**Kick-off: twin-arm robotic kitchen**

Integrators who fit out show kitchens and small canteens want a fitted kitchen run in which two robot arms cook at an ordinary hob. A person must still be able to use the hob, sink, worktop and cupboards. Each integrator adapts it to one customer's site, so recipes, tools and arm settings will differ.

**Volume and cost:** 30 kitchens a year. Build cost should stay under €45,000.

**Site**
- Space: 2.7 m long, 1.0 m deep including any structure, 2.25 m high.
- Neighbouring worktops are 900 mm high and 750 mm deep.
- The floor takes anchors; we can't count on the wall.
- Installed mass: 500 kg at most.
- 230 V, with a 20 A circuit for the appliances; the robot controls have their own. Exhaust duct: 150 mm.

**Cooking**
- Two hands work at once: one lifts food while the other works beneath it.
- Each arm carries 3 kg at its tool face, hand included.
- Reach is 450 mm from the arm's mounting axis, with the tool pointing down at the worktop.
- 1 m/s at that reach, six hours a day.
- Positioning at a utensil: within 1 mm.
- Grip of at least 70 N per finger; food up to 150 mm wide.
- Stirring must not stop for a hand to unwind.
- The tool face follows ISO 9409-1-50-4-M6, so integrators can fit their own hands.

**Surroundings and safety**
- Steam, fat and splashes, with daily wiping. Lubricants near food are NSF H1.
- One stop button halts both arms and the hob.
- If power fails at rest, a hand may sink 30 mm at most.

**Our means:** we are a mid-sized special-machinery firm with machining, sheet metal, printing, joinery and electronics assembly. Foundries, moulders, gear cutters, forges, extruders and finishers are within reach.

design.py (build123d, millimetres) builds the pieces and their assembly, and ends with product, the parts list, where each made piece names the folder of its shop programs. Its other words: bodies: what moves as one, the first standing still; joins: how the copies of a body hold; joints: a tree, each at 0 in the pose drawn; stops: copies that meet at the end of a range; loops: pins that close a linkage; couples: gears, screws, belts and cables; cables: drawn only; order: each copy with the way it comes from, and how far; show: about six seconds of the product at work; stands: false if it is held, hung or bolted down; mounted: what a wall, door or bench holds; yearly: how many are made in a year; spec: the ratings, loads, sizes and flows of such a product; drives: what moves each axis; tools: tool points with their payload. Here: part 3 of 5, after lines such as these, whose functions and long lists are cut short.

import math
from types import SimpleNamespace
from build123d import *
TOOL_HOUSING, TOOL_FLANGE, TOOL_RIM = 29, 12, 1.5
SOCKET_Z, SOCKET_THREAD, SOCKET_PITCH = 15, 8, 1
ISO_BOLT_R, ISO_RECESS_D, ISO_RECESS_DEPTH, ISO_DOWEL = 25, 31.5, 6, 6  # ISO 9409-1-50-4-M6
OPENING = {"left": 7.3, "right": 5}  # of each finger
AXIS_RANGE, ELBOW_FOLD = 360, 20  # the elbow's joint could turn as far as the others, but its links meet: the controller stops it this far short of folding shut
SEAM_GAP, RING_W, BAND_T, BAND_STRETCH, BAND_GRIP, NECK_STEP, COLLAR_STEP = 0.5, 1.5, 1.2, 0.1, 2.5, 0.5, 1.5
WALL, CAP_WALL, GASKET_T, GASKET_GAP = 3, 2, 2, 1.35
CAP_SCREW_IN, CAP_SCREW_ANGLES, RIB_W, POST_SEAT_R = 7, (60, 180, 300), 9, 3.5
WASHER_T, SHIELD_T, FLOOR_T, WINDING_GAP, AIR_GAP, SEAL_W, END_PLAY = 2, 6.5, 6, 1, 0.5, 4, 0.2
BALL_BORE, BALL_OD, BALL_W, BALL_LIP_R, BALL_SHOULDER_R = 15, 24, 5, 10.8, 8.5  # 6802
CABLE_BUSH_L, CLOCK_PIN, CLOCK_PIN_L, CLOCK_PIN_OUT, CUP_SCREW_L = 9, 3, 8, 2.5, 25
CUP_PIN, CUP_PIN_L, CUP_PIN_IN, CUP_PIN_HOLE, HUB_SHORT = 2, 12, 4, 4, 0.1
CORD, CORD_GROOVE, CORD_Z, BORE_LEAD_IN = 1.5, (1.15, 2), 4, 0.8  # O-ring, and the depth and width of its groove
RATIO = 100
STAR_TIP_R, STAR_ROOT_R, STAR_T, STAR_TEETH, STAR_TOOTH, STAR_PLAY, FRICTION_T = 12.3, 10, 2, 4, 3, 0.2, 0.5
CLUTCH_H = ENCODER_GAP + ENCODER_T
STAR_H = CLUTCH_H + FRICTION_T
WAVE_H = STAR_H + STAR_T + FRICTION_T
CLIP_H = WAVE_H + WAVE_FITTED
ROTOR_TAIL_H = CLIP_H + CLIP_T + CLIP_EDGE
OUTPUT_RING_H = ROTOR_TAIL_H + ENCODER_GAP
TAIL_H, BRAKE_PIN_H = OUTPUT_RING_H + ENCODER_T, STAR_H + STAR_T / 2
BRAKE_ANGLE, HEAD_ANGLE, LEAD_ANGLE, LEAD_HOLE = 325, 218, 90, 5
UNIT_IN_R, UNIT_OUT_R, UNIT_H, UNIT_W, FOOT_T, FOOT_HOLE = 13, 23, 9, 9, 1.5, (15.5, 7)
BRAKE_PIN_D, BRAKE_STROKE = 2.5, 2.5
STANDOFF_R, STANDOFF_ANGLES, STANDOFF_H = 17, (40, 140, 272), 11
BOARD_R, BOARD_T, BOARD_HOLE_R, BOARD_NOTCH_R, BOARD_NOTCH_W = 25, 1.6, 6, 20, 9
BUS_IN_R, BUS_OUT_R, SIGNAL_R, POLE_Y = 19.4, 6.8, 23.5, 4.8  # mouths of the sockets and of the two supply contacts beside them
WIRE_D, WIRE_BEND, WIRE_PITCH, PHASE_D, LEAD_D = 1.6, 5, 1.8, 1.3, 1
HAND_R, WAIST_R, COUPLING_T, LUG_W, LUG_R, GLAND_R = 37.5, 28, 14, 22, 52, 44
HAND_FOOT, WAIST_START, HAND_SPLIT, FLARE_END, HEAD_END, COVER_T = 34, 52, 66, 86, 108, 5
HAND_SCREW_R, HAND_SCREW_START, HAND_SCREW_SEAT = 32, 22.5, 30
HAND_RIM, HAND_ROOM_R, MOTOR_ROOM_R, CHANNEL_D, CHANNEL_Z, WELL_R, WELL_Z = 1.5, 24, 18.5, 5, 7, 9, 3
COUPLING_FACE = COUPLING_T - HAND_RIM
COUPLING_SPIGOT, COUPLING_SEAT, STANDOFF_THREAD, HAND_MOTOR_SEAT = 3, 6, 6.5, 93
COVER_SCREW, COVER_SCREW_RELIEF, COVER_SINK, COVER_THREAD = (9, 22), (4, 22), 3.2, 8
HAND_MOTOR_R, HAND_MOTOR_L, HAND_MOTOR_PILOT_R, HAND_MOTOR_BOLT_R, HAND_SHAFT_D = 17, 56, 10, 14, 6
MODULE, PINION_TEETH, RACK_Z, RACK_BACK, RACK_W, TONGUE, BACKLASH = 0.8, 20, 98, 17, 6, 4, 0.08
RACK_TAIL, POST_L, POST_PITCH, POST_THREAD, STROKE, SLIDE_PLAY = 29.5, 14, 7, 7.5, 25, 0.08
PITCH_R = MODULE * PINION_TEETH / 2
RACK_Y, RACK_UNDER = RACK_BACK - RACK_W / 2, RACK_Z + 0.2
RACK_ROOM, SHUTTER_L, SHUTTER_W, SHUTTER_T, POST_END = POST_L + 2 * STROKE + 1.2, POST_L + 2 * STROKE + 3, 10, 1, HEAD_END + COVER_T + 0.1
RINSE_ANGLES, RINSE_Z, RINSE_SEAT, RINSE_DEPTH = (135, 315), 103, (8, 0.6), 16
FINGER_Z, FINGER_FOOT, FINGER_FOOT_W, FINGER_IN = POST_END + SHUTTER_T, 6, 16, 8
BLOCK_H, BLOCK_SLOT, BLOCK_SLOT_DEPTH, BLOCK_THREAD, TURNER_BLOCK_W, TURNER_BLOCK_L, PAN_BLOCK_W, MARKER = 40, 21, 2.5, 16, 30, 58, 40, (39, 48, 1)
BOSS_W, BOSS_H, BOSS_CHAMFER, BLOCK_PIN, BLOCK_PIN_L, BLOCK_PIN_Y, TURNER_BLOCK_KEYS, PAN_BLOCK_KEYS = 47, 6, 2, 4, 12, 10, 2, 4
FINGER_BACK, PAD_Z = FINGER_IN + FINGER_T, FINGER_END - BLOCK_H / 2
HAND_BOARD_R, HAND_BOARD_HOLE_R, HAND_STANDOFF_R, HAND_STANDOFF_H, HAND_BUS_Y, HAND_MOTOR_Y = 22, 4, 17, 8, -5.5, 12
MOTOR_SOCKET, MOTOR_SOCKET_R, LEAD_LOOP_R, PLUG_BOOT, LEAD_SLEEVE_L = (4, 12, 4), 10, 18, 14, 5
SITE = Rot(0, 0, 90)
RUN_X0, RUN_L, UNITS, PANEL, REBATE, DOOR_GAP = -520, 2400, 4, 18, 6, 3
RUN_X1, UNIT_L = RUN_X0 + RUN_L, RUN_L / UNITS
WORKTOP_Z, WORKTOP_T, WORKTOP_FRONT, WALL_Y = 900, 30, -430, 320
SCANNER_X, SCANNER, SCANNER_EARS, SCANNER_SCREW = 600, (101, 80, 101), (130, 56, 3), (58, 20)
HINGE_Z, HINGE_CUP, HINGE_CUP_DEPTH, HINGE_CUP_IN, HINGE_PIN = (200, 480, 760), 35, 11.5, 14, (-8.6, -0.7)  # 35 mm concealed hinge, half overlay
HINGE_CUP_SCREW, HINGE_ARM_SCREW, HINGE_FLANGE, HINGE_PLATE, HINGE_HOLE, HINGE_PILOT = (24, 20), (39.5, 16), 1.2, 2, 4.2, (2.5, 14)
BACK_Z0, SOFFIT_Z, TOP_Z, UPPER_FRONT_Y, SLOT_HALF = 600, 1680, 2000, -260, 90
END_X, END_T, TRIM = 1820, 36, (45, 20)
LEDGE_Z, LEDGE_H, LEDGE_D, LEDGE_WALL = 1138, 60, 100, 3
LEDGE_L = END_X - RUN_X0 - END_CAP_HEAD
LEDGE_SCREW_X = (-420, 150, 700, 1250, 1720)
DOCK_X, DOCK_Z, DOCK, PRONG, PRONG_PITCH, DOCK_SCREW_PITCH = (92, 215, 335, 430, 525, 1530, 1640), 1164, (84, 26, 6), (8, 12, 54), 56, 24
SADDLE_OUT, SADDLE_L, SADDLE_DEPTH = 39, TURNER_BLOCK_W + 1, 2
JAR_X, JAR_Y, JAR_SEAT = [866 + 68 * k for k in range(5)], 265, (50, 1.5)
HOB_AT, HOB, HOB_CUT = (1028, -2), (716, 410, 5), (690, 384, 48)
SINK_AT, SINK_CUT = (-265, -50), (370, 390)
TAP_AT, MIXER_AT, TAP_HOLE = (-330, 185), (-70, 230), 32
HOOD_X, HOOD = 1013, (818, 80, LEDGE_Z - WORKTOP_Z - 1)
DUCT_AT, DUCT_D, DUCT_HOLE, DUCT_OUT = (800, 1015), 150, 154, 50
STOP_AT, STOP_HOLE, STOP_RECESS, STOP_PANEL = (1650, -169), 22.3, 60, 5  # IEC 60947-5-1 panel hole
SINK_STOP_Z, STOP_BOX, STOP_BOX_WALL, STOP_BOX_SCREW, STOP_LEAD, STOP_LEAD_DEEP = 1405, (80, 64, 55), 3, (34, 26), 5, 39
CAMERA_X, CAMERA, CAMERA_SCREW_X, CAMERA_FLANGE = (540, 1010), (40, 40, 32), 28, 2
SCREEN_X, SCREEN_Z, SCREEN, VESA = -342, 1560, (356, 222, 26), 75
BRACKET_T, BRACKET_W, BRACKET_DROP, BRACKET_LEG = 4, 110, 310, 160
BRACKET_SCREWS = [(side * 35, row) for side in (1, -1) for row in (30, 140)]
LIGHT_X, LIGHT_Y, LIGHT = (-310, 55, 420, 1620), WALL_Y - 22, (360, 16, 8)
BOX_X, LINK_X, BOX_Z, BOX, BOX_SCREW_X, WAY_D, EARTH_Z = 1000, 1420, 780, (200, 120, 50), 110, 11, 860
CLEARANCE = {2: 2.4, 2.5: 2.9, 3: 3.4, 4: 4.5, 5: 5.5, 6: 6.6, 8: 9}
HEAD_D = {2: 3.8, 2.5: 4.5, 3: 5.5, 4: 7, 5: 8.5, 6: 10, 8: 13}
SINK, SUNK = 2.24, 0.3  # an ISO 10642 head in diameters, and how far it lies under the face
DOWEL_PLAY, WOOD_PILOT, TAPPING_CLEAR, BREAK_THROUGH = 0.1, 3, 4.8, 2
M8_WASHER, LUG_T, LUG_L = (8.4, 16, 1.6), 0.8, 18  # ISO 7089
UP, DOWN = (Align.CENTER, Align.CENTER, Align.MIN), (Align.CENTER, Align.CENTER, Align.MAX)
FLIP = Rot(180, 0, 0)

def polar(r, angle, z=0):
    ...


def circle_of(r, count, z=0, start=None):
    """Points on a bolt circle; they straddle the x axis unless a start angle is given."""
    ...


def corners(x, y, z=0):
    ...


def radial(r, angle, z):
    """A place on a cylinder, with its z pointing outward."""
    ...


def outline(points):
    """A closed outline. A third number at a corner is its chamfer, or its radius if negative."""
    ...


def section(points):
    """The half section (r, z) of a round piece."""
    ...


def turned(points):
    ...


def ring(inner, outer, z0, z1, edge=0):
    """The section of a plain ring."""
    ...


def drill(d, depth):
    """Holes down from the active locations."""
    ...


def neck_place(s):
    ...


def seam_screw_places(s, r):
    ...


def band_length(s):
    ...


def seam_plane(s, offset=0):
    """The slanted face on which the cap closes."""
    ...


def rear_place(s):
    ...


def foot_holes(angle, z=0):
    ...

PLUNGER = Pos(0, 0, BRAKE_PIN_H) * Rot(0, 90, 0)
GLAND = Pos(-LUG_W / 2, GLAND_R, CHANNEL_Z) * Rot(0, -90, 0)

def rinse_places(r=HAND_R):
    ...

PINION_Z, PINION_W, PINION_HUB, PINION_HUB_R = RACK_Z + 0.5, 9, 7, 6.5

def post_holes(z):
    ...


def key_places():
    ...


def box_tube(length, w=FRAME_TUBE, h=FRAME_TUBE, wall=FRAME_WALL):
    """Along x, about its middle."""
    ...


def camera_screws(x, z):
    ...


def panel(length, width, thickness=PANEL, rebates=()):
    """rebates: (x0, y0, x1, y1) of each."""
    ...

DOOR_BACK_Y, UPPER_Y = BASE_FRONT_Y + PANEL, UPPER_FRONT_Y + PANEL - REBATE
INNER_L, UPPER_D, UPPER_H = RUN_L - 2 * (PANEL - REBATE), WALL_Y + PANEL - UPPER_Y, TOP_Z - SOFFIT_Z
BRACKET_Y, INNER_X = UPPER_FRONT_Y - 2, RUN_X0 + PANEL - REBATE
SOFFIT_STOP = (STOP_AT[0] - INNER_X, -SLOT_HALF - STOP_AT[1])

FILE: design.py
def soffit_holes():
    return [(SCREEN_X + x - INNER_X, -SLOT_HALF - BRACKET_Y - row) for x, row in BRACKET_SCREWS]


def make_front_soffit():
    """Lies with its underside up."""
    with BuildPart() as piece:
        add(panel(INNER_L, -SLOT_HALF - UPPER_Y))
        with Locations(*[(*p, PANEL) for p in soffit_holes()]):
            drill(WOOD_PILOT, PANEL)
        with Locations((*SOFFIT_STOP, PANEL)):
            drill(STOP_RECESS, PANEL - STOP_PANEL)
            drill(STOP_HOLE, PANEL)
    return piece.part


def make_upper_front():
    length = UNIT_L - DOOR_GAP
    return panel(length, UPPER_H, rebates=[(0, 0, length, PANEL), (0, UPPER_H - PANEL, length, UPPER_H), (0, 0, PANEL, UPPER_H), (length - PANEL, 0, length, UPPER_H)])


LEDGE_AT = (END_X - LEDGE_L / 2, WALL_Y - LEDGE_D / 2, LEDGE_Z + LEDGE_H / 2)


def ledge_holes():
    """Pilot holes as (place, diameter)."""
    rear = [(Pos(x - LEDGE_AT[0], LEDGE_D / 2, 0) * Rot(-90, 0, 0), 3.4) for x in LEDGE_SCREW_X]
    return rear + [(Pos(x + side * DOCK_SCREW_PITCH / 2 - LEDGE_AT[0], -LEDGE_D / 2, DOCK_Z - LEDGE_AT[2]) * Rot(90, 0, 0), 3.4) for x in DOCK_X for side in (1, -1)]


def jar_seats():
    return [(x - LEDGE_AT[0], JAR_Y - LEDGE_AT[1], LEDGE_H / 2) for x in JAR_X]


def make_ledge():
    with BuildPart() as piece:
        add(box_tube(LEDGE_L, LEDGE_D, LEDGE_H, LEDGE_WALL))
        for place, d in ledge_holes():
            with Locations(place):
                drill(d, LEDGE_WALL)
        with Locations(*jar_seats()):
            drill(*JAR_SEAT)
    return piece.part


def make_dock():
    """A utensil's block stands in the saddles of its two prongs, which point along z, and the utensil hangs between them; y is up."""
    near, far, tip = SADDLE_OUT - SADDLE_L / 2, SADDLE_OUT + SADDLE_L / 2, DOCK[2] + PRONG[2]
    prong = outline([(0, DOCK[2]), (0, near - SADDLE_DEPTH), (-SADDLE_DEPTH, near), (-SADDLE_DEPTH, far), (0, far + SADDLE_DEPTH), (0, tip, 1.5), (-PRONG[1], tip, 1.5), (-PRONG[1], DOCK[2])])
    with BuildPart() as piece:
        with BuildSketch():
            RectangleRounded(*DOCK[:2], 3)
        extrude(amount=DOCK[2])
        for side in (1, -1):
            extrude(Plane.YZ.offset(side * PRONG_PITCH / 2) * prong, amount=PRONG[0] / 2, both=True)
        with Locations((DOCK_SCREW_PITCH / 2, 0, DOCK[2]), (-DOCK_SCREW_PITCH / 2, 0, DOCK[2])):
            drill(TAPPING_CLEAR, DOCK[2])
    return piece.part


def make_screen_bracket():
    """The screen's VESA 75 leg lies on z = 0; y is up, and the other leg stands at y = 0."""
    t = BRACKET_T
    with BuildPart() as piece:
        extrude(Plane.YZ * outline([(-BRACKET_DROP, 0), (0, 0, -2 * t), (0, BRACKET_LEG), (-t, BRACKET_LEG), (-t, t, -t), (-BRACKET_DROP, t)]), amount=BRACKET_W / 2, both=True)
        with Locations((0, SCREEN_Z - SOFFIT_Z, t)):
            with GridLocations(VESA, VESA, 2, 2):
                drill(CLEARANCE[4], t)
        with Locations((0, SINK_STOP_Z - SOFFIT_Z, t)):
            drill(STOP_HOLE, t)
            with Locations(*corners(*STOP_BOX_SCREW)):
                drill(TAPPING_CLEAR, t)
        with Locations(*[Pos(x, 0, row) * Rot(-90, 0, 0) for x, row in BRACKET_SCREWS]):
            drill(TAPPING_CLEAR, t)
    return piece.part


def make_stop_box():
    """Covers the second stop button's contacts behind the screen's bracket. Its rim and the lead's hole are sealed with silicone."""
    (length, width, depth), wall = STOP_BOX, STOP_BOX_WALL
    with BuildPart() as piece:
        Box(*STOP_BOX, align=DOWN)
        fillet(piece.edges().filter_by(Axis.Z), 4)
        with BuildSketch():
            Rectangle(length - 2 * wall, width - 2 * wall)
            with Locations(*corners(*STOP_BOX_SCREW)):
                Rectangle(12, 12, mode=Mode.SUBTRACT)
        extrude(amount=wall - depth, mode=Mode.SUBTRACT)
        with Locations(*corners(*STOP_BOX_SCREW)):
            drill(WOOD_PILOT, 14)
        with Locations(radial(width / 2, -90, BRACKET_T - STOP_LEAD_DEEP)):
            drill(STOP_LEAD + 0.2, wall)
    return piece.part


# ================================================================ bought appliances and tableware
def make_screen():
    with BuildPart() as piece:
        Box(*SCREEN, align=DOWN)
        fillet(piece.edges().filter_by(Axis.Z), 4)
        with Locations((0, 4, -SCREEN[2])):
            Box(SCREEN[0] - 8, SCREEN[1] - 16, 1, align=UP, mode=Mode.SUBTRACT)
        with GridLocations(VESA, VESA, 2, 2):
            drill(4, 9)
    return piece.part


def make_screen_glass():
    with BuildPart() as piece:
        with Locations((0, 4, -SCREEN[2])):
            Box(SCREEN[0] - 10.5, SCREEN[1] - 18.5, 1, align=UP)
    return piece.part


def make_hob():
    with BuildPart() as piece:
        with BuildSketch():
            RectangleRounded(*HOB[:2], 5)
        extrude(amount=HOB[2])
        with BuildSketch():
            RectangleRounded(HOB_CUT[0] - 4, HOB_CUT[1] - 4, 10)
        extrude(amount=-HOB_CUT[2])
    return piece.part


HOOD_POST, HOOD_GLASS_H, HOOD_RECESS, HOOD_SILL, HOOD_RAIL, HOOD_FOOT = 36, 140, 12, 8, 28, (14, 1.5)
HOOD_WALL, HOOD_FLAP = 2, (16, 145)
HOOD_AT = Pos(HOOD_X, WALL_Y - HOOD[1] / 2 - 1, WORKTOP_Z)


def make_extractor():
    """The air goes in between the glass and the sloping flap, and leaves by the spigot for a 150 mm duct. Filter and fan are left out"""
    front, back, rail, half = -HOOD[1] / 2, HOOD[1] / 2 - HOOD_WALL, HOOD[2] - HOOD_RAIL, HOOD[0] / 2 - HOOD_POST
    face, mouth, (y, z) = front + HOOD_RECESS, HOOD_SILL + HOOD_GLASS_H + 2 * HOOD_WALL, HOOD_FLAP
    room = [(front, HOOD_SILL), (face, HOOD_SILL), (face, mouth), (face + HOOD_WALL, mouth), (face + HOOD_WALL, HOOD_SILL), (back, HOOD_SILL), (back, rail),
            (front + 2 * HOOD_WALL, rail), (y + HOOD_WALL, z), (y, z), (front + HOOD_WALL, rail), (front, rail)]
    with BuildPart() as piece:
        Box(*HOOD, align=UP)
        with Locations((0, -HOOD_FOOT[0] / 2)):
            Box(HOOD[0] + 2 * HOOD_FOOT[0], HOOD[1] + HOOD_FOOT[0], HOOD_FOOT[1], align=UP)
        extrude(Plane.YZ * outline(room), amount=half, both=True, mode=Mode.SUBTRACT)
        with Locations(Pos(DUCT_AT[0] - HOOD_X, back, DUCT_AT[1] - WORKTOP_Z) * Rot(-90, 0, 0)):
            Cylinder(DUCT_D / 2, DUCT_OUT, align=UP)
            Cylinder(DUCT_D / 2 - 1, DUCT_OUT, align=UP, mode=Mode.SUBTRACT)
    return piece.part


def make_extractor_glass():
    with BuildPart() as piece:
        with Locations((0, HOOD_RECESS - HOOD[1] / 2 - 2, 9.5)):
            Box(HOOD[0] - 2 * HOOD_POST - 3, 4, HOOD_GLASS_H, align=UP)
    return piece.part


def make_light_strip():
    with BuildPart() as piece:
        Box(*LIGHT, align=DOWN)
    return piece.part


EMERGENCY_STOP_D = 22  # threaded body in the hole
EMERGENCY_STOP_COLLAR = 29.5  # collar diameter
EMERGENCY_STOP_COLLAR_H = 11  # collar height
EMERGENCY_STOP_HEAD = 40  # mushroom head diameter
EMERGENCY_STOP_HEAD_H = 19  # head height
EMERGENCY_STOP_RISE = 39  # head's top above the panel, without a key
EMERGENCY_STOP_TRAVEL = 5  # travel to the latch
EMERGENCY_STOP_KEY_D = 0  # lock barrel in the head, 0 for twist release
EMERGENCY_STOP_PANEL = 2  # panel thickness that it is drawn for
EMERGENCY_STOP_MAX_PANEL = 5  # thickest panel
EMERGENCY_STOP_NUT = 29  # fixing ring diameter
EMERGENCY_STOP_NUT_H = 6  # fixing ring height
EMERGENCY_STOP_DEEP = 47  # depth behind the panel's front, without solder tabs
EMERGENCY_STOP_BLOCK_W = 10  # width of one contact block
EMERGENCY_STOP_BLOCK_L = 38  # length of the contact blocks
EMERGENCY_STOP_BLOCKS = 2  # contact blocks side by side
EMERGENCY_STOP_SCREW = 5.5  # head of a terminal screw, turned from behind (0: solder tabs)
EMERGENCY_STOP_TERM_W = 0  # solder tab's width (0: screw terminals)
EMERGENCY_STOP_TERM_T = 0  # solder tab's thickness
EMERGENCY_STOP_TERM_L = 0  # solder tab's length


def make_emergency_stop_body():
    with BuildPart() as body:
        Cylinder(EMERGENCY_STOP_COLLAR / 2, EMERGENCY_STOP_COLLAR_H, align=(Align.CENTER, Align.CENTER, Align.MIN))
        fillet(body.edges().group_by(Axis.Z)[-1], 1.2)
        Cylinder(EMERGENCY_STOP_D / 2, EMERGENCY_STOP_MAX_PANEL + EMERGENCY_STOP_NUT_H + 2, rotation=(180, 0, 0), align=(Align.CENTER, Align.CENTER, Align.MIN))
        with Locations((0, 0, EMERGENCY_STOP_COLLAR_H)):
            Cylinder(0.41 * EMERGENCY_STOP_D + 0.15, 2 * EMERGENCY_STOP_TRAVEL + 2, mode=Mode.SUBTRACT)  # the head's stem slides here
    return body.part


def make_emergency_stop_head():
    with BuildPart() as head:
        with Locations((0, 0, EMERGENCY_STOP_RISE - EMERGENCY_STOP_HEAD_H / 2)):
            Cylinder(EMERGENCY_STOP_HEAD / 2, EMERGENCY_STOP_HEAD_H)
        fillet(head.edges().group_by(Axis.Z)[-1], 0.5 * EMERGENCY_STOP_HEAD_H)
        fillet(head.edges().group_by(Axis.Z)[0], 1.5)
        with Locations((0, 0, EMERGENCY_STOP_COLLAR_H - 0.8)):
            Cylinder(0.41 * EMERGENCY_STOP_D, EMERGENCY_STOP_RISE - EMERGENCY_STOP_COLLAR_H - 2, align=(Align.CENTER, Align.CENTER, Align.MIN))
        if EMERGENCY_STOP_KEY_D:
            with Locations((0, 0, EMERGENCY_STOP_RISE - 1)):
                Cylinder(EMERGENCY_STOP_KEY_D / 2, 5, align=(Align.CENTER, Align.CENTER, Align.MIN))
            with Locations((0, 0, EMERGENCY_STOP_RISE + 4)):
                Box(2, 0.55 * EMERGENCY_STOP_KEY_D, 6, mode=Mode.SUBTRACT)  # keyway
        else:
            with BuildSketch(Plane.XY.offset(EMERGENCY_STOP_RISE)):  # arrows that show the way to turn
                for a in (0, 120, 240):
                    SlotArc(CenterArc((0, 0), 0.19 * EMERGENCY_STOP_HEAD, a, 60), 0.035 * EMERGENCY_STOP_HEAD)
                    with Locations(Location((0.19 * EMERGENCY_STOP_HEAD * math.cos(math.radians(a)), 0.19 * EMERGENCY_STOP_HEAD * math.sin(math.radians(a)), 0), (0, 0, a + 30))):
                        RegularPolygon(0.07 * EMERGENCY_STOP_HEAD, 3)
            extrude(amount=-0.7, mode=Mode.SUBTRACT)
    return head.part


def make_emergency_stop_nut():
    with BuildPart() as nut:
        with Locations((0, 0, -EMERGENCY_STOP_PANEL - EMERGENCY_STOP_NUT_H / 2)):
            Cylinder(EMERGENCY_STOP_NUT / 2, EMERGENCY_STOP_NUT_H)
            with PolarLocations(EMERGENCY_STOP_NUT / 2, 12):
                Cylinder(0.05 * EMERGENCY_STOP_NUT, EMERGENCY_STOP_NUT_H, mode=Mode.SUBTRACT)
            Cylinder(EMERGENCY_STOP_D / 2, EMERGENCY_STOP_NUT_H, mode=Mode.SUBTRACT)
    return nut.part


def make_emergency_stop_contacts():
    top = -EMERGENCY_STOP_MAX_PANEL - EMERGENCY_STOP_NUT_H - 2
    with BuildPart() as contacts:
        with Locations((0, 0, top - 3)):
            Box(EMERGENCY_STOP_COLLAR, EMERGENCY_STOP_COLLAR, 6)  # coupling on the body's end
        fillet(contacts.edges().filter_by(Axis.Z), 2)
        with Locations((0, 0, (top - 6 - EMERGENCY_STOP_DEEP) / 2)):
            with GridLocations(EMERGENCY_STOP_BLOCK_W, 0, EMERGENCY_STOP_BLOCKS, 1):
                Box(EMERGENCY_STOP_BLOCK_W - 0.3, EMERGENCY_STOP_BLOCK_L, EMERGENCY_STOP_DEEP + top - 6)
        if EMERGENCY_STOP_SCREW:
            with GridLocations(EMERGENCY_STOP_BLOCK_W, EMERGENCY_STOP_BLOCK_L, EMERGENCY_STOP_BLOCKS, 2):
                with Locations((0, 0, 8 - EMERGENCY_STOP_DEEP)):
                    Box(4.5, 12, 4.5, mode=Mode.SUBTRACT)  # the wire goes in at the block's end
            with GridLocations(EMERGENCY_STOP_BLOCK_W, EMERGENCY_STOP_BLOCK_L - 10, EMERGENCY_STOP_BLOCKS, 2):
                with Locations((0, 0, -EMERGENCY_STOP_DEEP)):
                    Cylinder(EMERGENCY_STOP_SCREW / 2 + 0.5, 6, mode=Mode.SUBTRACT)
                with Locations((0, 0, 2.2 - EMERGENCY_STOP_DEEP)):
                    Cylinder(EMERGENCY_STOP_SCREW / 2, 2.4)  # terminal screw, sunk
                with Locations((0, 0, 1 - EMERGENCY_STOP_DEEP)):
                    Box(EMERGENCY_STOP_SCREW, 1, 1.6, mode=Mode.SUBTRACT)
        else:
            with Locations((0, 0, -EMERGENCY_STOP_DEEP - EMERGENCY_STOP_TERM_L / 2)):
                with GridLocations(EMERGENCY_STOP_BLOCK_W, EMERGENCY_STOP_BLOCK_L - 1.6 * EMERGENCY_STOP_TERM_W, EMERGENCY_STOP_BLOCKS, 2):
                    Box(EMERGENCY_STOP_TERM_W, EMERGENCY_STOP_TERM_T, EMERGENCY_STOP_TERM_L)
    return contacts.part


def make_camera():
    """Looks down through the slot between the soffits."""
    with BuildPart() as piece:
        Box(*CAMERA, align=DOWN)
        fillet(piece.edges().filter_by(Axis.Z), 4)
        Box(2 * CAMERA_SCREW_X + 14, 24, CAMERA_FLANGE, align=DOWN)
        Cylinder(15, CAMERA[2] + 24, align=DOWN)
        with Locations(*camera_screws(0, -CAMERA_FLANGE)):
            drill(CLEARANCE[5], CAMERA_FLANGE)
    return piece.part


def make_laser_scanner():
    """Screwed to the plinth by its ears; it looks out through the band round its front."""
    width, height, depth = SCANNER
    plan = lambda inset: outline([(inset - width / 2, 0), (width / 2 - inset, 0), (width / 2 - inset, depth - inset, -40), (inset - width / 2, depth - inset, -40)])
    with BuildPart() as piece:
        extrude(Plane.XZ * plan(3), amount=height / 2, both=True)
        for middle, half in ((-16, 24), (34, 6)):
            extrude(Plane.XZ.offset(-middle) * plan(0), amount=half, both=True)
        Box(*SCANNER_EARS, align=UP)
        with Locations(*corners(*SCANNER_SCREW, SCANNER_EARS[2])):
            drill(TAPPING_CLEAR, SCANNER_EARS[2])
    return piece.part


def wall_box():
    with BuildPart() as piece:
        Box(*BOX, align=UP)
        fillet(piece.edges().filter_by(Axis.Z), 6)
        Box(2 * BOX_SCREW_X + 20, 40, 3, align=UP)
        with Locations((BOX_SCREW_X, 0, 3), (-BOX_SCREW_X, 0, 3)):
            drill(TAPPING_CLEAR, 3)
    return piece.part


def make_earth_lug():
    with BuildPart() as piece:
        with BuildSketch():
            Circle(5)
            Rectangle(LUG_L, 4, align=(Align.MIN, Align.CENTER))
            Circle(CLEARANCE[5] / 2, mode=Mode.SUBTRACT)
        extrude(amount=LUG_T)
        with Locations(Pos(LUG_L, 0, 2.6) * Rot(0, 90, 0)):
            Cylinder(2.4, 9, align=DOWN)
    return piece.part


# A hinge's origin lies on the cabinet side's inner face (z = 0) and on the door's back (x = 0). Its links are drawn as one pin
HINGE_AXIS = Pos(HINGE_PIN[0], 0, HINGE_PIN[1]) * Rot(90, 0, 0)


def hinge_screws():
    """In the door, and in the side."""
    return ([Pos(HINGE_FLANGE, side * HINGE_CUP_SCREW[0], HINGE_CUP_SCREW[1]) * Rot(0, 90, 0) for side in (1, -1)],
            [Pos(HINGE_ARM_SCREW[0], side * HINGE_ARM_SCREW[1], HINGE_PLATE) for side in (1, -1)])


def make_hinge_arm():
    (x, z), plate = HINGE_PIN, HINGE_ARM_SCREW[0]
    with BuildPart() as piece:
        with BuildSketch():
            with Locations((plate, 0)):
                SlotOverall(2 * HINGE_ARM_SCREW[1] + 14, 14, rotation=90)
                Rectangle(38, 16)
        extrude(amount=HINGE_PLATE)
        with Locations((plate - 3, 0, HINGE_PLATE)):
            Box(46, 13, 10, align=UP)
        extrude(Plane.XZ * outline([(x - 2.1, z), (x - 0.6, z), (x - 0.6, z + 11), (3, z + 11), (plate - 25, 5), (plate - 25, 12), (5, z + 16), (x - 2.1, z + 16)]), amount=3.8, both=True)
        with Locations(HINGE_AXIS):
            Cylinder(1.5, 7.6)
            Cylinder(1.03, 7.6, mode=Mode.SUBTRACT)
        with Locations(*hinge_screws()[1]):
            drill(HINGE_HOLE, HINGE_PLATE)
    return piece.part


def make_hinge_cup():
    r = HINGE_CUP / 2 - 0.1
    with BuildPart() as piece:
        with BuildSketch(Plane.YZ):
            with Locations((0, HINGE_CUP_IN)):
                Circle(r + 1.2)
            with Locations((0, HINGE_CUP_SCREW[1])):
                SlotOverall(2 * HINGE_CUP_SCREW[0] + 14, 13)
        extrude(amount=HINGE_FLANGE)
        with Locations(Pos(HINGE_FLANGE, 0, HINGE_CUP_IN) * Rot(0, 90, 0)):
            Cylinder(r, HINGE_CUP_DEPTH + HINGE_FLANGE, align=DOWN)
            drill(2 * r - 1.1, HINGE_CUP_DEPTH + 0.7)
        with Locations(HINGE_AXIS):
            Cylinder(1, 14.8)
        with Locations(*hinge_screws()[0]):
            drill(HINGE_HOLE, HINGE_FLANGE)
    return piece.part


def make_sink():
    with BuildPart() as piece:
        with BuildSketch():
            RectangleRounded(SINK_CUT[0] + 24, SINK_CUT[1] + 24, 20)
        extrude(amount=1.5)
        with BuildSketch():
            RectangleRounded(SINK_CUT[0] - 6, SINK_CUT[1] - 6, 30)
        extrude(amount=-180)
        with BuildSketch(Plane.XY.offset(1.5)):
            RectangleRounded(SINK_CUT[0] - 8, SINK_CUT[1] - 8, 29)
        extrude(amount=-180.5, mode=Mode.SUBTRACT)
        drill(50, 180)
    return piece.part


def tap_foot(height):
    return turned([(0, -48), (TAP_HOLE / 2, -48), (TAP_HOLE / 2, 0), (21, 0), (21, height, 1.5), (0, height)])


def make_tap():
    reach, top, end = 240, 288, 196
    with BuildPart() as piece:
        with BuildLine(Plane.XZ):
            FilletPolyline((0, 30), (0, top), (reach, top), (reach, end), radius=50)
        with BuildSketch(Plane.XY.offset(30)):
            Circle(13)
        sweep()
        add(tap_foot(40))
    return piece.part


def make_mixer():
    with BuildPart() as piece:
        add(tap_foot(62))
        with Locations(radial(15, 0, 48)):
            Cylinder(4, 42, align=UP)
    return piece.part


def make_tap_nut():
    with BuildPart() as piece:
        with BuildSketch():
            RegularPolygon(22, 6, major_radius=False)
            Circle(TAP_HOLE / 2, mode=Mode.SUBTRACT)
        extrude(amount=-10)
    return piece.part


def vessel(foot_r, rim_r, height, wall, lug_z, corner):
    """A pan with a lug on +x, on which its grip block stands."""
    with BuildPart() as piece:
        with Locations((rim_r + LUG_END, 0, lug_z)):
            Box(*PAN_LUG, align=(Align.MAX, Align.CENTER, Align.MAX))
        with Locations((rim_r + PAN_BLOCK_OUT, 0, lug_z)):
            drill(CLEARANCE[6], PAN_LUG[2])
            with Locations((0, BLOCK_PIN_Y)):
                drill(BLOCK_PIN + DOWEL_PLAY, PAN_LUG[2])
        revolve(section([(0, 0), (foot_r, 0, -corner), (rim_r, height), (0, height)]), Axis.Z)
        revolve(section([(0, wall + 1), (foot_r - wall, wall + 1, wall - corner), (rim_r - wall, height), (0, height)]), Axis.Z, mode=Mode.SUBTRACT)
    return piece.part


PAN_BLOCK_OUT = 36  # leaves 16 between rim and block; a finger with its pins is 11 thick
PAN_LUG, LUG_END, LUG_CHEEK = (76, 30, 8), PAN_BLOCK_OUT + PAN_BLOCK_W / 2 + 2, (8, 24)
PAN_R, PAN_LUG_Z, POT_R, POT_LUG_Z, MAT_T = 140, 42, 94, 62, 3


def make_frying_pan():
    with BuildPart() as piece:
        add(vessel(124, PAN_R, 50, 3, PAN_LUG_Z, 28))
        with Locations(*[(PAN_R + PAN_BLOCK_OUT, side * (PAN_LUG[1] + LUG_CHEEK[0]) / 2, PAN_LUG_Z) for side in (1, -1)]):
            Box(PAN_BLOCK_W, *LUG_CHEEK, align=DOWN)
    return piece.part

def make_saucepan():
    with BuildPart() as piece:
        add(vessel(POT_R - 1, POT_R, 80, 2.5, POT_LUG_Z, 12))
        x, z = POT_R + LUG_END - 2, POT_LUG_Z
        extrude(Plane.XZ * outline([(x, z - 1), (x + 8, z - 1), (x + 18, z - 16), (x + 60, z - 16), (x + 60, z - 25), (x + 13, z - 25), (x + 4, z - 7), (x, z - 7)]), amount=10, both=True)
    return piece.part


def make_pot_mat():
    with BuildPart() as piece:
        with BuildSketch():
            Circle(POT_R + 6)
            with Locations((POT_R + 22, 0)):
                SlotOverall(64, 40)
                with Locations((12, 0)):
                    Circle(9, mode=Mode.SUBTRACT)
        extrude(amount=MAT_T)
    return piece.part


def make_meat_press():
    """A steel weight with a grip block on top."""
    with BuildPart() as piece:
        revolve(section([(3.3, 8), (3.3, 10), (28, 10), (28, 0), (6, 0), (6, 8)]), Axis.Z)
        with Locations((0, BLOCK_PIN_Y, 10)):
            drill(BLOCK_PIN + DOWEL_PLAY, BLOCK_PIN_L / 2 + 1)
    return piece.part


def dish(r, height):
    return turned([(0, 0), (0.62 * r, 0), (r, height - 3), (r, height), (r - 3, height), (0.6 * r, 4), (0, 4)])


def make_plate():
    return dish(135, 20)


def make_side_plate():
    return dish(110, 20)


def make_saucer():
    return dish(72, 14)


def make_cup():
    return turned([(0, 0), (34, 0, -3), (34, 92), (39, 96), (39, 97.5), (33, 93), (33, 1, -2), (0, 1)])


CUTTING_BOARD, BOARD_HANDLE, BOARD_LIP, JUICE_GROOVE = (400, 280, 12), 36, 8, (12, 3, 1.5)


def make_cutting_board():
    (length, width, top), (inset, groove, depth), end = CUTTING_BOARD, JUICE_GROOVE, -CUTTING_BOARD[0] / 2
    with BuildPart() as piece:
        with BuildSketch():
            RectangleRounded(length, width, 14)
            with Locations((end + 24, 0)):
                SlotOverall(130, 16, rotation=90, mode=Mode.SUBTRACT)
        extrude(amount=top)
        extrude(Plane.XZ * outline([(end, top), (end + 14, top), (end + 4, top + BOARD_LIP), (end, top + BOARD_LIP)]), amount=width / 2 - 14, both=True)
        with BuildSketch(Pos(BOARD_HANDLE / 2, 0, top)):
            RectangleRounded(length - BOARD_HANDLE - 2 * inset, width - 2 * inset, 12)
            RectangleRounded(length - BOARD_HANDLE - 2 * (inset + groove), width - 2 * (inset + groove), 12 - groove, mode=Mode.SUBTRACT)
        extrude(amount=-depth, mode=Mode.SUBTRACT)
    return piece.part


def make_steak():
    with BuildPart() as piece:
        with BuildSketch():
            SlotOverall(96, 76)
        extrude(amount=10)
        fillet(piece.edges().group_by(Axis.Z)[-1], 4)
    return piece.part


def make_broccoli():
    return turned([(0, 0), (17, 0, -5), (17, 16, -8), (7, 18), (9, 38, -2), (0, 38)])


def make_pepper_mill():
    """Its button sits in a dish in the slanted top."""
    top = Pos(0, 0, 128) * Rot(0, 28, 0)
    with BuildPart() as piece:
        revolve(section([(0, 0), (24, 0), (24, 42), (22.5, 42), (19, 150), (0, 150)]), Axis.Z)
        split(bisect_by=Plane(top), keep=Keep.BOTTOM)
        with Locations(top):
            drill(33, 3)
            Cylinder(8, 3, align=DOWN)
    return piece.part


def make_shaker():
    return turned(ring(0, 24, 0, 80, 2))


WHISK_DRIVE_H, WHISK_NECK = 48, 14


def make_whisk_drive():
    """Its shoulders at z = 0 lie in a dock's saddles; a grip block is screwed onto its stud."""
    with BuildPart() as piece:
        Box(PRONG_PITCH + PRONG[0], TURNER_BLOCK_W, WHISK_DRIVE_H, align=UP)
        Box(BOSS_W, TURNER_BLOCK_W, WHISK_NECK, align=DOWN)
        chamfer(piece.edges().group_by(Axis.Z)[0], BOSS_CHAMFER)
        Cylinder(3, WHISK_DRIVE_H + 14, align=UP)
    return piece.part


def make_whisk():
    with BuildPart() as piece:
        Cylinder(3, 40, align=DOWN)
        for plane in (Plane.XZ, Plane.YZ):
            with BuildSketch(plane):
                add(outline([(-3, -36), (3, -36), (20, -118, -14), (-20, -118, -14)]))
                add(outline([(-2.2, -42), (2.2, -42), (18, -116.4, -12.4), (-18, -116.4, -12.4)]), mode=Mode.SUBTRACT)
            extrude(amount=0.8, both=True)
    return piece.part


# ================================================================ standard fasteners
def with_socket(points, m, top):
    with BuildPart() as piece:
        revolve(section(points), Axis.Z)
        with BuildSketch(Plane.XY.offset(top)):
            RegularPolygon(0.38 * m, 6, major_radius=False)
        extrude(amount=-0.45 * m, mode=Mode.SUBTRACT)
    return piece.part


def cap_screw(m, length):
    return with_socket([(0, -length), (m / 2, -length, 0.12 * m), (m / 2, 0), (HEAD_D[m] / 2, 0), (HEAD_D[m] / 2, m, 0.09 * m), (0, m)], m, m)


def sunk_screw(m, length):
    return with_socket([(0, -length), (m / 2, -length, 0.1 * m), (m / 2, (1 - SINK) * m / 2), (SINK * m / 2, 0), (0, 0)], m, 0)


def button_screw(m, length):
    return with_socket([(0, -length), (m / 2, -length, 0.12 * m), (m / 2, 0), (0.95 * m, 0), (0.95 * m, 0.1 * m), (0.5 * m, 0.55 * m), (0, 0.55 * m)], m, 0.55 * m)


def set_screw(m, length):
    return turned([(0, -length), (m / 2, -length, 0.12 * m), (m / 2, 0), (0, 0)])


def tapping_screw(d, length):
    return turned([(0, -length), (0.1 * d, -length), (d / 2, 0.8 * d - length), (d / 2, 0), (0.95 * d, 0), (0.95 * d, 0.45 * d), (0.6 * d, 0.8 * d), (0, 0.8 * d)])


def washer(bore, d, thickness):
    return turned(ring(bore / 2, d / 2, 0, thickness))


def rivet(d, grip):
    r, h = 0.87 * d, 0.6 * d
    return turned([(0, -grip - h), (r, -grip - h, -0.5 * d), (r, -grip), (d / 2, -grip), (d / 2, 0), (r, 0), (r, h, -0.5 * d), (0, h)])


def dowel(d, length):
    return turned(ring(0, d / 2, 0, length, 0.1 * d))


# ================================================================ where each copy sits, what it moves with, and when it goes in
PLACES, STANDARD = {}, {}
bodies, joins, joints, couples, drives, stops, loops, cables, tools = {"frame": []}, [], [], [], [], [], [], [], []
WORLD = Pos()
X, Y, Z, BACK, FRONT = (1, 0, 0), (0, 1, 0), (0, 0, 1), (0, 0, -1), (0, -1, 0)


def point(place, at=(0, 0, 0)):
    return [round(v, 4) for v in (SITE * place * Pos(at)).position]


def way(place, along=Z):
    return [round(v, 7) for v in ((SITE * place * Pos(along)).position - (SITE * place).position).normalized()]


def copy(piece, place, body="frame"):
    PLACES.setdefault(piece, []).append(SITE * place)
    bodies.setdefault(body, []).append(name := f"{piece}-{len(PLACES[piece])}")
    return name


def put(names, place, travel, along=Z):
    return {"put": names if isinstance(names, list) else [names], "from": way(place, along), "travel": round(travel)}


def carry(names, lift, forward):
    """A step that comes in from the cook's side and is then set down or raised into its place."""
    return {"put": names, "path": [point(WORLD, (0, 0, lift)), point(WORLD, (0, -forward, 0))]}


def group(name, first, steps):
    return {"group": name, "steps": [{"put": [first]}, *steps]}


def fasteners(standard, places, body="frame"):
    """Standard parts that go in side by side, each along its own axis; gives their step."""
    kind, size = standard.split()
    piece = {"ISO4762": "Cap screw", "ISO10642": "Countersunk screw", "ISO7380": "Button screw", "ISO4026": "Set screw", "ISO2338": "Dowel", "TAPPING": "Tapping screw", "ISO7089": "Washer"}[kind] + " " + size
    STANDARD[piece] = {"bought": standard}
    return put([copy(piece, place, body) for place in places], places[0], float(size.partition("x")[2] or 0) + 25)


def pinned(standard, place, body, host):
    step = fasteners(standard, [place], body)
    joins.append([step["put"][0], host, "press"])
    return step


def clock_pin(s, seam, body, host):
    return pinned(f"ISO2338 {CLOCK_PIN}x{CLOCK_PIN_L}", seam * radial(s.spigot_r + CLOCK_PIN_OUT - CLOCK_PIN_L, 0, s.seam_screw_z), body, host)


def close_seam(s, seam, body, band_body, band_seat):
    """Radial screws through the collar, which the PTFE ring and the rubber band then cover."""
    steps = [fasteners(f"ISO10642 M{s.seam_m}x{s.seam_l}", [seam * p], body) for p in seam_screw_places(s, s.seam_screw_top)]
    if body != band_body:
        steps.append({"put": [copy(f"{s.name} glide strip", seam, body)], "in_place": "wound"})
    slide_ring = copy(f"{s.name} seam ring", seam, body)  # slit with a knife and sprung on; drawn closed
    band = copy(f"{s.name} seam band", seam * Pos(0, 0, -RING_W - 0.1 - band_length(s)), band_body)
    joins.append([band, band_seat, "press"])  # 3% under its seat and stretched onto it; drawn as it sits
    return steps + [{"put": [slide_ring], "in_place": "opened"}, {"put": [band], "in_place": "opened"}]


def run(body, place, *points):
    """Points of a cable, each (place, direction), on one body."""
    return [[body, point(place, at), way(place, along)] for at, along in points]


def backward(points):
    return [[body, at, [-v for v in along]] for body, at, along in points[::-1]]


def cable(d, colour, through):
    cables.append({"d": d, "finish": f"{colour} plastic", "through": through})


SOCKET_H = STANDOFF_H + BOARD_T + 1
OUTWARD, INWARD = X, (-1, 0, 0)


def slip_clutch(s, name, place, rotor, shaft):
    """The brake star between its keyed washers, under the wave washer and the circlip. Gives their steps."""
    wheel, level = f"{name} brake star", lambda h: place * Pos(0, 0, h)
    under, over = (copy("Friction washer", level(h), rotor) for h in (CLUTCH_H, STAR_H + STAR_T))
    star, spring, clip = copy("Brake star", level(STAR_H), wheel), copy(f"{s.name} wave washer", level(WAVE_H), rotor), copy("Circlip", level(CLIP_H), rotor)
    joins.append([clip, shaft, "snap"])
    joints.append({"name": wheel, "type": "hinge", "on": rotor, "moves": wheel, "at": point(level(BRAKE_PIN_H)), "axis": way(place), "holds_by": [over, star]})
    return [put(piece, place, 40) for piece in (under, star, over, spring, clip)]


def joint_module(s, name, at, out, fixed, turning, housing_moves, reach=(-AXIS_RANGE, AXIS_RANGE), endless=False):
    """A whole joint. at and out are the frames of its housing and its output; fixed and turning are their bodies."""
    rotor, pin, rear, deep = f"{name} rotor", f"{name} brake", at * rear_place(s), s.front - s.floor + 20
    own = lambda piece, place=at, body=fixed: copy(f"{s.name} {piece}", place, body)
    case, stack, shield, spline, sleeve, carrier, outer = map(own, ("housing", "stator", "end shield", "circular spline", "spacer sleeve", "bearing housing", "roller outer ring"))
    seal, cord, v_ring = own("shaft seal", at * Pos(0, 0, s.lip_end)), own("O-ring", at * Pos(0, 0, s.hub_end + CORD_Z)), copy("V-ring", out * Pos(0, 0, s.nose), turning)
    shaft, magnets, cam = (own(piece, at * Rot(0, 0, -BRAKE_ANGLE), rotor) for piece in ("rotor shaft", "magnet ring", "wave generator"))
    tube, cup, inner, flange = (own(piece, out, turning) for piece in ("output shaft", "flexspline", "roller inner ring", "output flange"))
    washer = own("clamp washer", out * Pos(0, 0, s.cup_floor), turning)
    balls = [[copy("Ball bearing inner ring", at * Pos(0, 0, z), rotor), copy("Ball bearing outer ring", at * Pos(0, 0, z), fixed)] for z in (s.floor_in - BALL_W, s.shield_end)]
    bush = copy("Tail bush", at * Pos(0, 0, s.floor - ROTOR_TAIL_H + 0.5), rotor)
    liner = copy("Cable bush", out * Pos(0, 0, s.cup_seat), turning)
    motor_ring = copy("Motor encoder ring", rear, rotor)
    output_ring = copy("Output encoder ring", out * rear_place(s) * Pos(0, 0, OUTPUT_RING_H), turning)
    brake, head, lead = (rear * Rot(0, 0, a) for a in (BRAKE_ANGLE, HEAD_ANGLE, LEAD_ANGLE))
    solenoid, plunger, reader = copy("Brake solenoid", brake, fixed), copy("Brake pin", brake, pin), copy("Encoder head", head, fixed)
    lead_bush = copy("Motor lead bush", lead * Pos(s.lead_r, 0, 0), fixed)
    posts = [copy("Standoff", rear * Pos(polar(STANDOFF_R, a)), fixed) for a in STANDOFF_ANGLES]
    board = copy("Drive board", rear * Pos(0, 0, STANDOFF_H), fixed)
    lid, gasket = own("cap"), own("cap gasket", at * Location(seam_plane(s, -GASKET_T)))
    joins.extend([*pair, "glue"] for pair in ((stack, case), (magnets, shaft), (motor_ring, shaft), (output_ring, tube), (balls[0][1], case)))
    joins.extend([*pair, "press"] for pair in ((bush, shaft), (seal, carrier), (v_ring, tube), (liner, flange), (lead_bush, case), (balls[0][0], shaft), (balls[1][0], shaft), (cam, shaft)))

    on, moves = (turning, fixed) if housing_moves else (fixed, turning)
    span = {} if endless else {"range": list(reach)}
    joints.extend([{"name": name, "type": "hinge", "on": on, "moves": moves, "at": point(at), "axis": way(at), **span},
                   {"name": rotor, "type": "hinge", "on": fixed, "moves": rotor, "at": point(at), "axis": way(at)},
                   {"name": pin, "type": "slide", "on": fixed, "moves": pin, "at": point(brake * PLUNGER, (0, 0, UNIT_IN_R)), "axis": way(brake, INWARD), "range": [0, BRAKE_STROKE], "holds_by": [solenoid, plunger]}])
    stops.extend({"joint": pin, "at": end, "between": [plunger, solenoid]} for end in (0, BRAKE_STROKE))
    couples.append({"follows": rotor, "drive": name, "ratio": RATIO if housing_moves else -RATIO, "between": [cam, cup], "unit": True})
    drives.append({"joint": name, "by": [stack, magnets], "rated": s.rated, "peak": s.peak, "speed": s.speed, "brake": True})

    cup_pin = pinned(f"ISO2338 {CUP_PIN}x{CUP_PIN_L}", out * Pos(s.cup_pin_r, 0, s.clamp_rear + s.clamp_t - CUP_PIN_IN), turning, tube)
    steps = [put(lead_bush, rear, 40), put(stack, at, deep),
             group(rotor, shaft, [put(magnets, at, 50, BACK), put(balls[0], at, 30, BACK), put(balls[1], at, 30), put(bush, at, 20, BACK)]), put("@" + rotor, at, deep),
             put(shield, at, deep), put(cam, at, deep), put(spline, at, deep),
             group(f"{name} cup", tube, [cup_pin, put(v_ring, at, deep, BACK), put(cup, at, deep), put(washer, at, 30)]), put(f"@{name} cup", at, deep), put(sleeve, at, deep),
             group(f"{name} bearing", carrier, [put([outer, inner], at, 20, BACK), put(seal, at, 15), {"put": [cord], "in_place": "opened"}]), put(f"@{name} bearing", at, 30),
             fasteners(f"ISO4762 M{s.long_m}x{s.long_l}", [at * Pos(p) for p in circle_of(s.long_r, s.screws, s.long_seat)], fixed), put(flange, at, 30),
             fasteners(f"ISO4762 M{s.cup_m}x{CUP_SCREW_L}", [out * Pos(p) for p in circle_of(s.cup_r, s.cup_screws, s.cup_seat)], turning),
             clock_pin(s, out * Pos(0, 0, s.out), turning, flange), put(liner, at, 20),
             put(motor_ring, rear, 40), *slip_clutch(s, name, rear * Rot(0, 0, BRAKE_ANGLE), rotor, shaft), put(output_ring, rear, 40), put([solenoid, plunger], rear, 40), put(reader, rear, 40),
             fasteners("ISO4762 M2x6", [rear * Pos(p) for a in (BRAKE_ANGLE, HEAD_ANGLE) for p in foot_holes(a, FOOT_T)], fixed), put(posts, rear, 40)]
    tail = rear * Pos(0, 0, TAIL_H)
    if endless:
        capsule, stem = copy("Slip ring capsule", tail, turning), copy("Slip ring stem", tail, fixed)
        joins.extend([[capsule, tube, "glue"], [stem, posts[0], "press"]])
        steps.append(put([capsule, stem], rear, 40))
    else:
        joins.append([mouth := copy("Cable bush", tail, turning), tube, "press"])
        steps.append(put(mouth, rear, 40))
    steps += [put(board, rear, 40), fasteners("ISO7380 M2.5x6", [rear * Pos(polar(STANDOFF_R, a, STANDOFF_H + BOARD_T)) for a in STANDOFF_ANGLES], fixed)]
    closing = [put(gasket, rear, 45), put(lid, rear, 45), fasteners(f"ISO4762 M3x{s.cap_screw_l}", [at * Pos(polar(s.cap_screw_r, a, s.recess - s.cap)) * FLIP for a in CAP_SCREW_ANGLES], fixed)]

    # The stator's leads are threaded through the floor and latched into their plug on the bench; they stay with the joint.
    turn, low = s.lead_r + 4, 3
    loop, half = max(turn, 22) + 0.5, (SOCKET_H - low) / 2
    for y in (-PHASE_D - 0.05, 0, PHASE_D + 0.05):
        cable(PHASE_D, "blue", run(fixed, lead * Pos(0, y), ((s.lead_r, 0, -FLOOR_T - WINDING_GAP), Z), ((s.lead_r, 0, low - 4), Z), ((turn, 0, low), OUTWARD), ((loop, 0, low), OUTWARD),
                                   ((loop + half, 0, low + half), Z), ((loop, 0, SOCKET_H), INWARD), ((BUS_IN_R, 0, SOCKET_H), INWARD)))
    for place, colour in ((brake * Pos(0, 0.55), "yellow"), (brake * Pos(0, -0.55), "yellow"), (head, "grey")):
        cable(LEAD_D, colour, run(fixed, place, ((UNIT_OUT_R, 0, SOCKET_H - 6.4), OUTWARD), ((BOARD_R - 0.6, 0, SOCKET_H - 6.4), OUTWARD), ((BOARD_R + 2.6, 0, SOCKET_H - 3.2), Z),
                                  ((BOARD_R - 0.6, 0, SOCKET_H), INWARD), ((SIGNAL_R, 0, SOCKET_H), INWARD)))
    return SimpleNamespace(s=s, name=name, at=at, out=out, fixed=fixed, turning=turning, case=case, seam=out * Pos(0, 0, s.out), neck=at * neck_place(s), group=group(name, case, steps), closing=closing)


def contact_y(y):
    """The supply wires spread from their lanes to the contacts on either side of the bus socket."""
    return y * POLE_Y / WIRE_PITCH


def in_by_neck(j, y):
    """A wire from the middle of a joint's neck, along the barrel and the gallery, to its board."""
    s, rear, lane, gallery, end = j.s, j.at * rear_place(j.s), j.s.r + 2.2, (j.s.pot_r + j.s.r - WALL) / 2 + 0.4, -contact_y(y)
    return (run(j.fixed, j.at, ((lane + WIRE_BEND, y, 0), INWARD), ((lane, y, -WIRE_BEND), BACK), ((lane, y, s.plate_rear + 3), BACK), ((gallery, y, s.plate_rear - 10), BACK))
            + run(j.fixed, rear, ((gallery, end, SOCKET_H - WIRE_BEND), Z), ((gallery - WIRE_BEND, end, SOCKET_H), INWARD), ((BUS_IN_R, end, SOCKET_H), INWARD)))


def out_by_shaft(j, y):
    """A wire from a joint's board through its hollow output shaft; it lies loose, and twists all the way to the next joint's gallery."""
    rear = j.at * rear_place(j.s)
    return (run(j.fixed, rear, ((-BUS_OUT_R, -contact_y(y), SOCKET_H), OUTWARD), ((0, -y, SOCKET_H - WIRE_BEND), BACK))
            + run(j.turning, j.out, ((0, y, j.s.out - 8), Z)))


FINGER_TURN = Rot(0, 0, 90)


def gripper(side, face, flange_body, flange):
    """face: the tool flange's. Gives the steps that fit the hand and give it its utensil."""
    opening, pinion_body, fingers = OPENING[side], f"{side} gripper", [f"{side} finger {k}" for k in (1, 2)]
    hand = face * FINGER_TURN
    own = lambda piece, place=hand, body=flange_body: copy(piece, place, body)
    coupling, body, head = own("Coupling", face), own("Gripper body"), own("Gripper head")
    lamp, sleeve = own("Status lamp", face * radial(LUG_R, 90, CHANNEL_Z)), own("Lead sleeve", face * GLAND)
    seats = [face * Pos(p) for p in circle_of(HAND_STANDOFF_R, 2, COUPLING_FACE, 0)]
    posts, board = [own("Short standoff", p) for p in seats], own("Gripper board", face * Pos(0, 0, COUPLING_FACE + HAND_STANDOFF_H))
    spun = hand * Rot(0, 0, -math.degrees(opening / PITCH_R))
    motor, shaft = own("Gripper motor", hand * Pos(0, 0, FLARE_END)), own("Gripper motor shaft", spun * Pos(0, 0, FLARE_END), pinion_body)
    pinion, cover = own("Pinion", spun * Pos(0, 0, PINION_Z), pinion_body), own("Gripper cover", hand * Pos(0, 0, HEAD_END))
    slides = [hand * Rot(0, 0, a) * Pos(opening, 0, 0) for a in (0, 180)]
    racks = [own("Rack", p, b) for p, b in zip(slides, fingers)]
    joins.extend([piece, coupling, "glue"] for piece in (lamp, sleeve))
    steps = [pinned(f"ISO2338 {ISO_DOWEL}x12", face * Pos(0, -ISO_BOLT_R, -7), flange_body, flange),
             group(f"{side} coupling", coupling, [put(lamp, face, 15, Y), put(sleeve, face * GLAND, 15)]), put(f"@{side} coupling", face, 30),
             fasteners("ISO4762 M6x14", [face * Pos(p) for p in circle_of(ISO_BOLT_R, 4, COUPLING_SEAT)], flange_body), put(posts, face, 20), put(board, face, 20),
             fasteners("ISO7380 M2.5x6", [p * Pos(0, 0, HAND_STANDOFF_H + BOARD_T) for p in seats], flange_body), put(body, face, 30),
             fasteners("ISO4762 M4x25", [face * Pos(p) for p in circle_of(HAND_SCREW_R, 4, HAND_SCREW_SEAT, HAND_SCREW_START)], flange_body),
             {"group": f"{side} head", "steps": [
                 {"put": [motor, shaft]}, put(pinion, face, 25), fasteners("ISO4026 M4x4", [spun * radial(PINION_HUB_R, 0, PINION_Z - PINION_HUB / 2)], pinion_body), put(head, face, 50),
                 fasteners("ISO4762 M3x12", [hand * Pos(p) for p in circle_of(HAND_MOTOR_BOLT_R, 2, HAND_MOTOR_SEAT, 0)], flange_body), put(racks, face, 25), put(cover, face, 15),
                 *(fasteners("ISO7380 M4x6", [hand * p], flange_body) for p in rinse_places(HAND_R - RINSE_SEAT[1]))]},
             put(f"@{side} head", face, 45), fasteners("ISO4762 M3x50", [hand * Pos(p) for p in corners(*COVER_SCREW, HEAD_END + COVER_T - COVER_SINK)], flange_body)]
    steps.append(put([own("Slot shutter", p * Pos(0, 0, POST_END), b) for p, b in zip(slides, fingers)], face, 15))
    jaws = [own("Finger", p, b) for p, b in zip(slides, fingers)]
    for slide, finger_body, finger in zip(slides, fingers, jaws):
        pad, keys = own("Finger pad", slide * Pos(FINGER_IN, 0, PAD_Z) * Rot(0, -90, 0), finger_body), [own("Key pin", slide * p, finger_body) for p in key_places()]
        joins.extend([[pad, finger, "glue"], *([key, finger, "press"] for key in keys)])
        steps += [group(finger_body, finger, [put([pad, *keys], slide, 15, INWARD)]), put("@" + finger_body, slide, 30, X),
                  fasteners("ISO4762 M3x12", [slide * Pos(p) for p in post_holes(FINGER_Z + FINGER_FOOT)], finger_body)]
    steps += turner(hand, pinion_body, slides, fingers) if side == "left" else tongs(hand, opening, slides, fingers, jaws)

    per_degree = math.radians(PITCH_R)
    joints.append({"name": pinion_body, "type": "hinge", "on": flange_body, "moves": pinion_body, "at": point(face, (0, 0, PINION_Z)), "axis": way(face, BACK), "range": [-opening / per_degree, (STROKE - opening) / per_degree]})
    for slide, finger_body, rack in zip(slides, fingers, racks):
        joints.append({"name": finger_body, "type": "slide", "on": flange_body, "moves": finger_body, "at": point(slide, (0, RACK_Y, RACK_Z)), "axis": way(slide, X), "range": [-opening, STROKE - opening]})
        couples.append({"follows": finger_body, "drive": pinion_body, "ratio": per_degree, "between": [rack, pinion]})
        stops.extend({"joint": finger_body, "at": end, "between": [rack, cover]} for end in (-opening, STROKE - opening))
    drives.append({"joint": pinion_body, "by": [motor, shaft], "rated": 1.8, "peak": 2.5, "speed": 600, "brake": True})
    tools.append({"on": flange, "at": point(face), "payload_kg": 3})

    level = COUPLING_FACE + HAND_STANDOFF_H + BOARD_T + 1
    to_board = lambda x: run(flange_body, face, ((x, 3.5, CHANNEL_Z), FRONT), ((x, 0, CHANNEL_Z + 3.5), Z), ((x, 0, level - 3.5), Z), ((x, -3.5, level), FRONT), ((x, HAND_BUS_Y, level), FRONT))
    for k, colour in enumerate(("red", "black", "white", "blue", "brown")):
        x = 0.85 * (k - 2)
        start = [((3 - LUG_W / 2, GLAND_R + x + 0.85, CHANNEL_Z), X), ((x, GLAND_R - 4, CHANNEL_Z), FRONT)] if k < 3 else [((x, LUG_R - 3, CHANNEL_Z), FRONT)]
        cable(0.8, colour, run(flange_body, face, *start) + to_board(x))
    # The motor's lead is long enough to be plugged into the motor outside the body, and lies in a loop under it.
    r, rear = LEAD_LOOP_R, FLARE_END - HAND_MOTOR_L
    cable(LEAD_D, "grey", run(flange_body, face, ((0, HAND_MOTOR_Y, level), Y), ((-7, r, rear - 3), INWARD), ((-r, 0, rear - 2), FRONT), ((0, -r, rear - 2), X), ((r + 3, -6, rear - 2), Y),
                              ((MOTOR_SOCKET_R + 4, 0, rear - 2.5), INWARD), ((MOTOR_SOCKET_R, 0, rear + MOTOR_SOCKET[2]), Z)))
    plug_z, start = SOCKET_Z - TOOL_HOUSING - TOOL_FLANGE, -LUG_W / 2 - LEAD_SLEEVE_L
    bow = (CHANNEL_Z - plug_z) / 2
    cable(4, "black", run(flange_body, face, ((-PLUG_BOOT, GLAND_R, plug_z), INWARD), ((start - bow, GLAND_R, plug_z + bow), Z), ((start, GLAND_R, CHANNEL_Z), X)))
    return steps
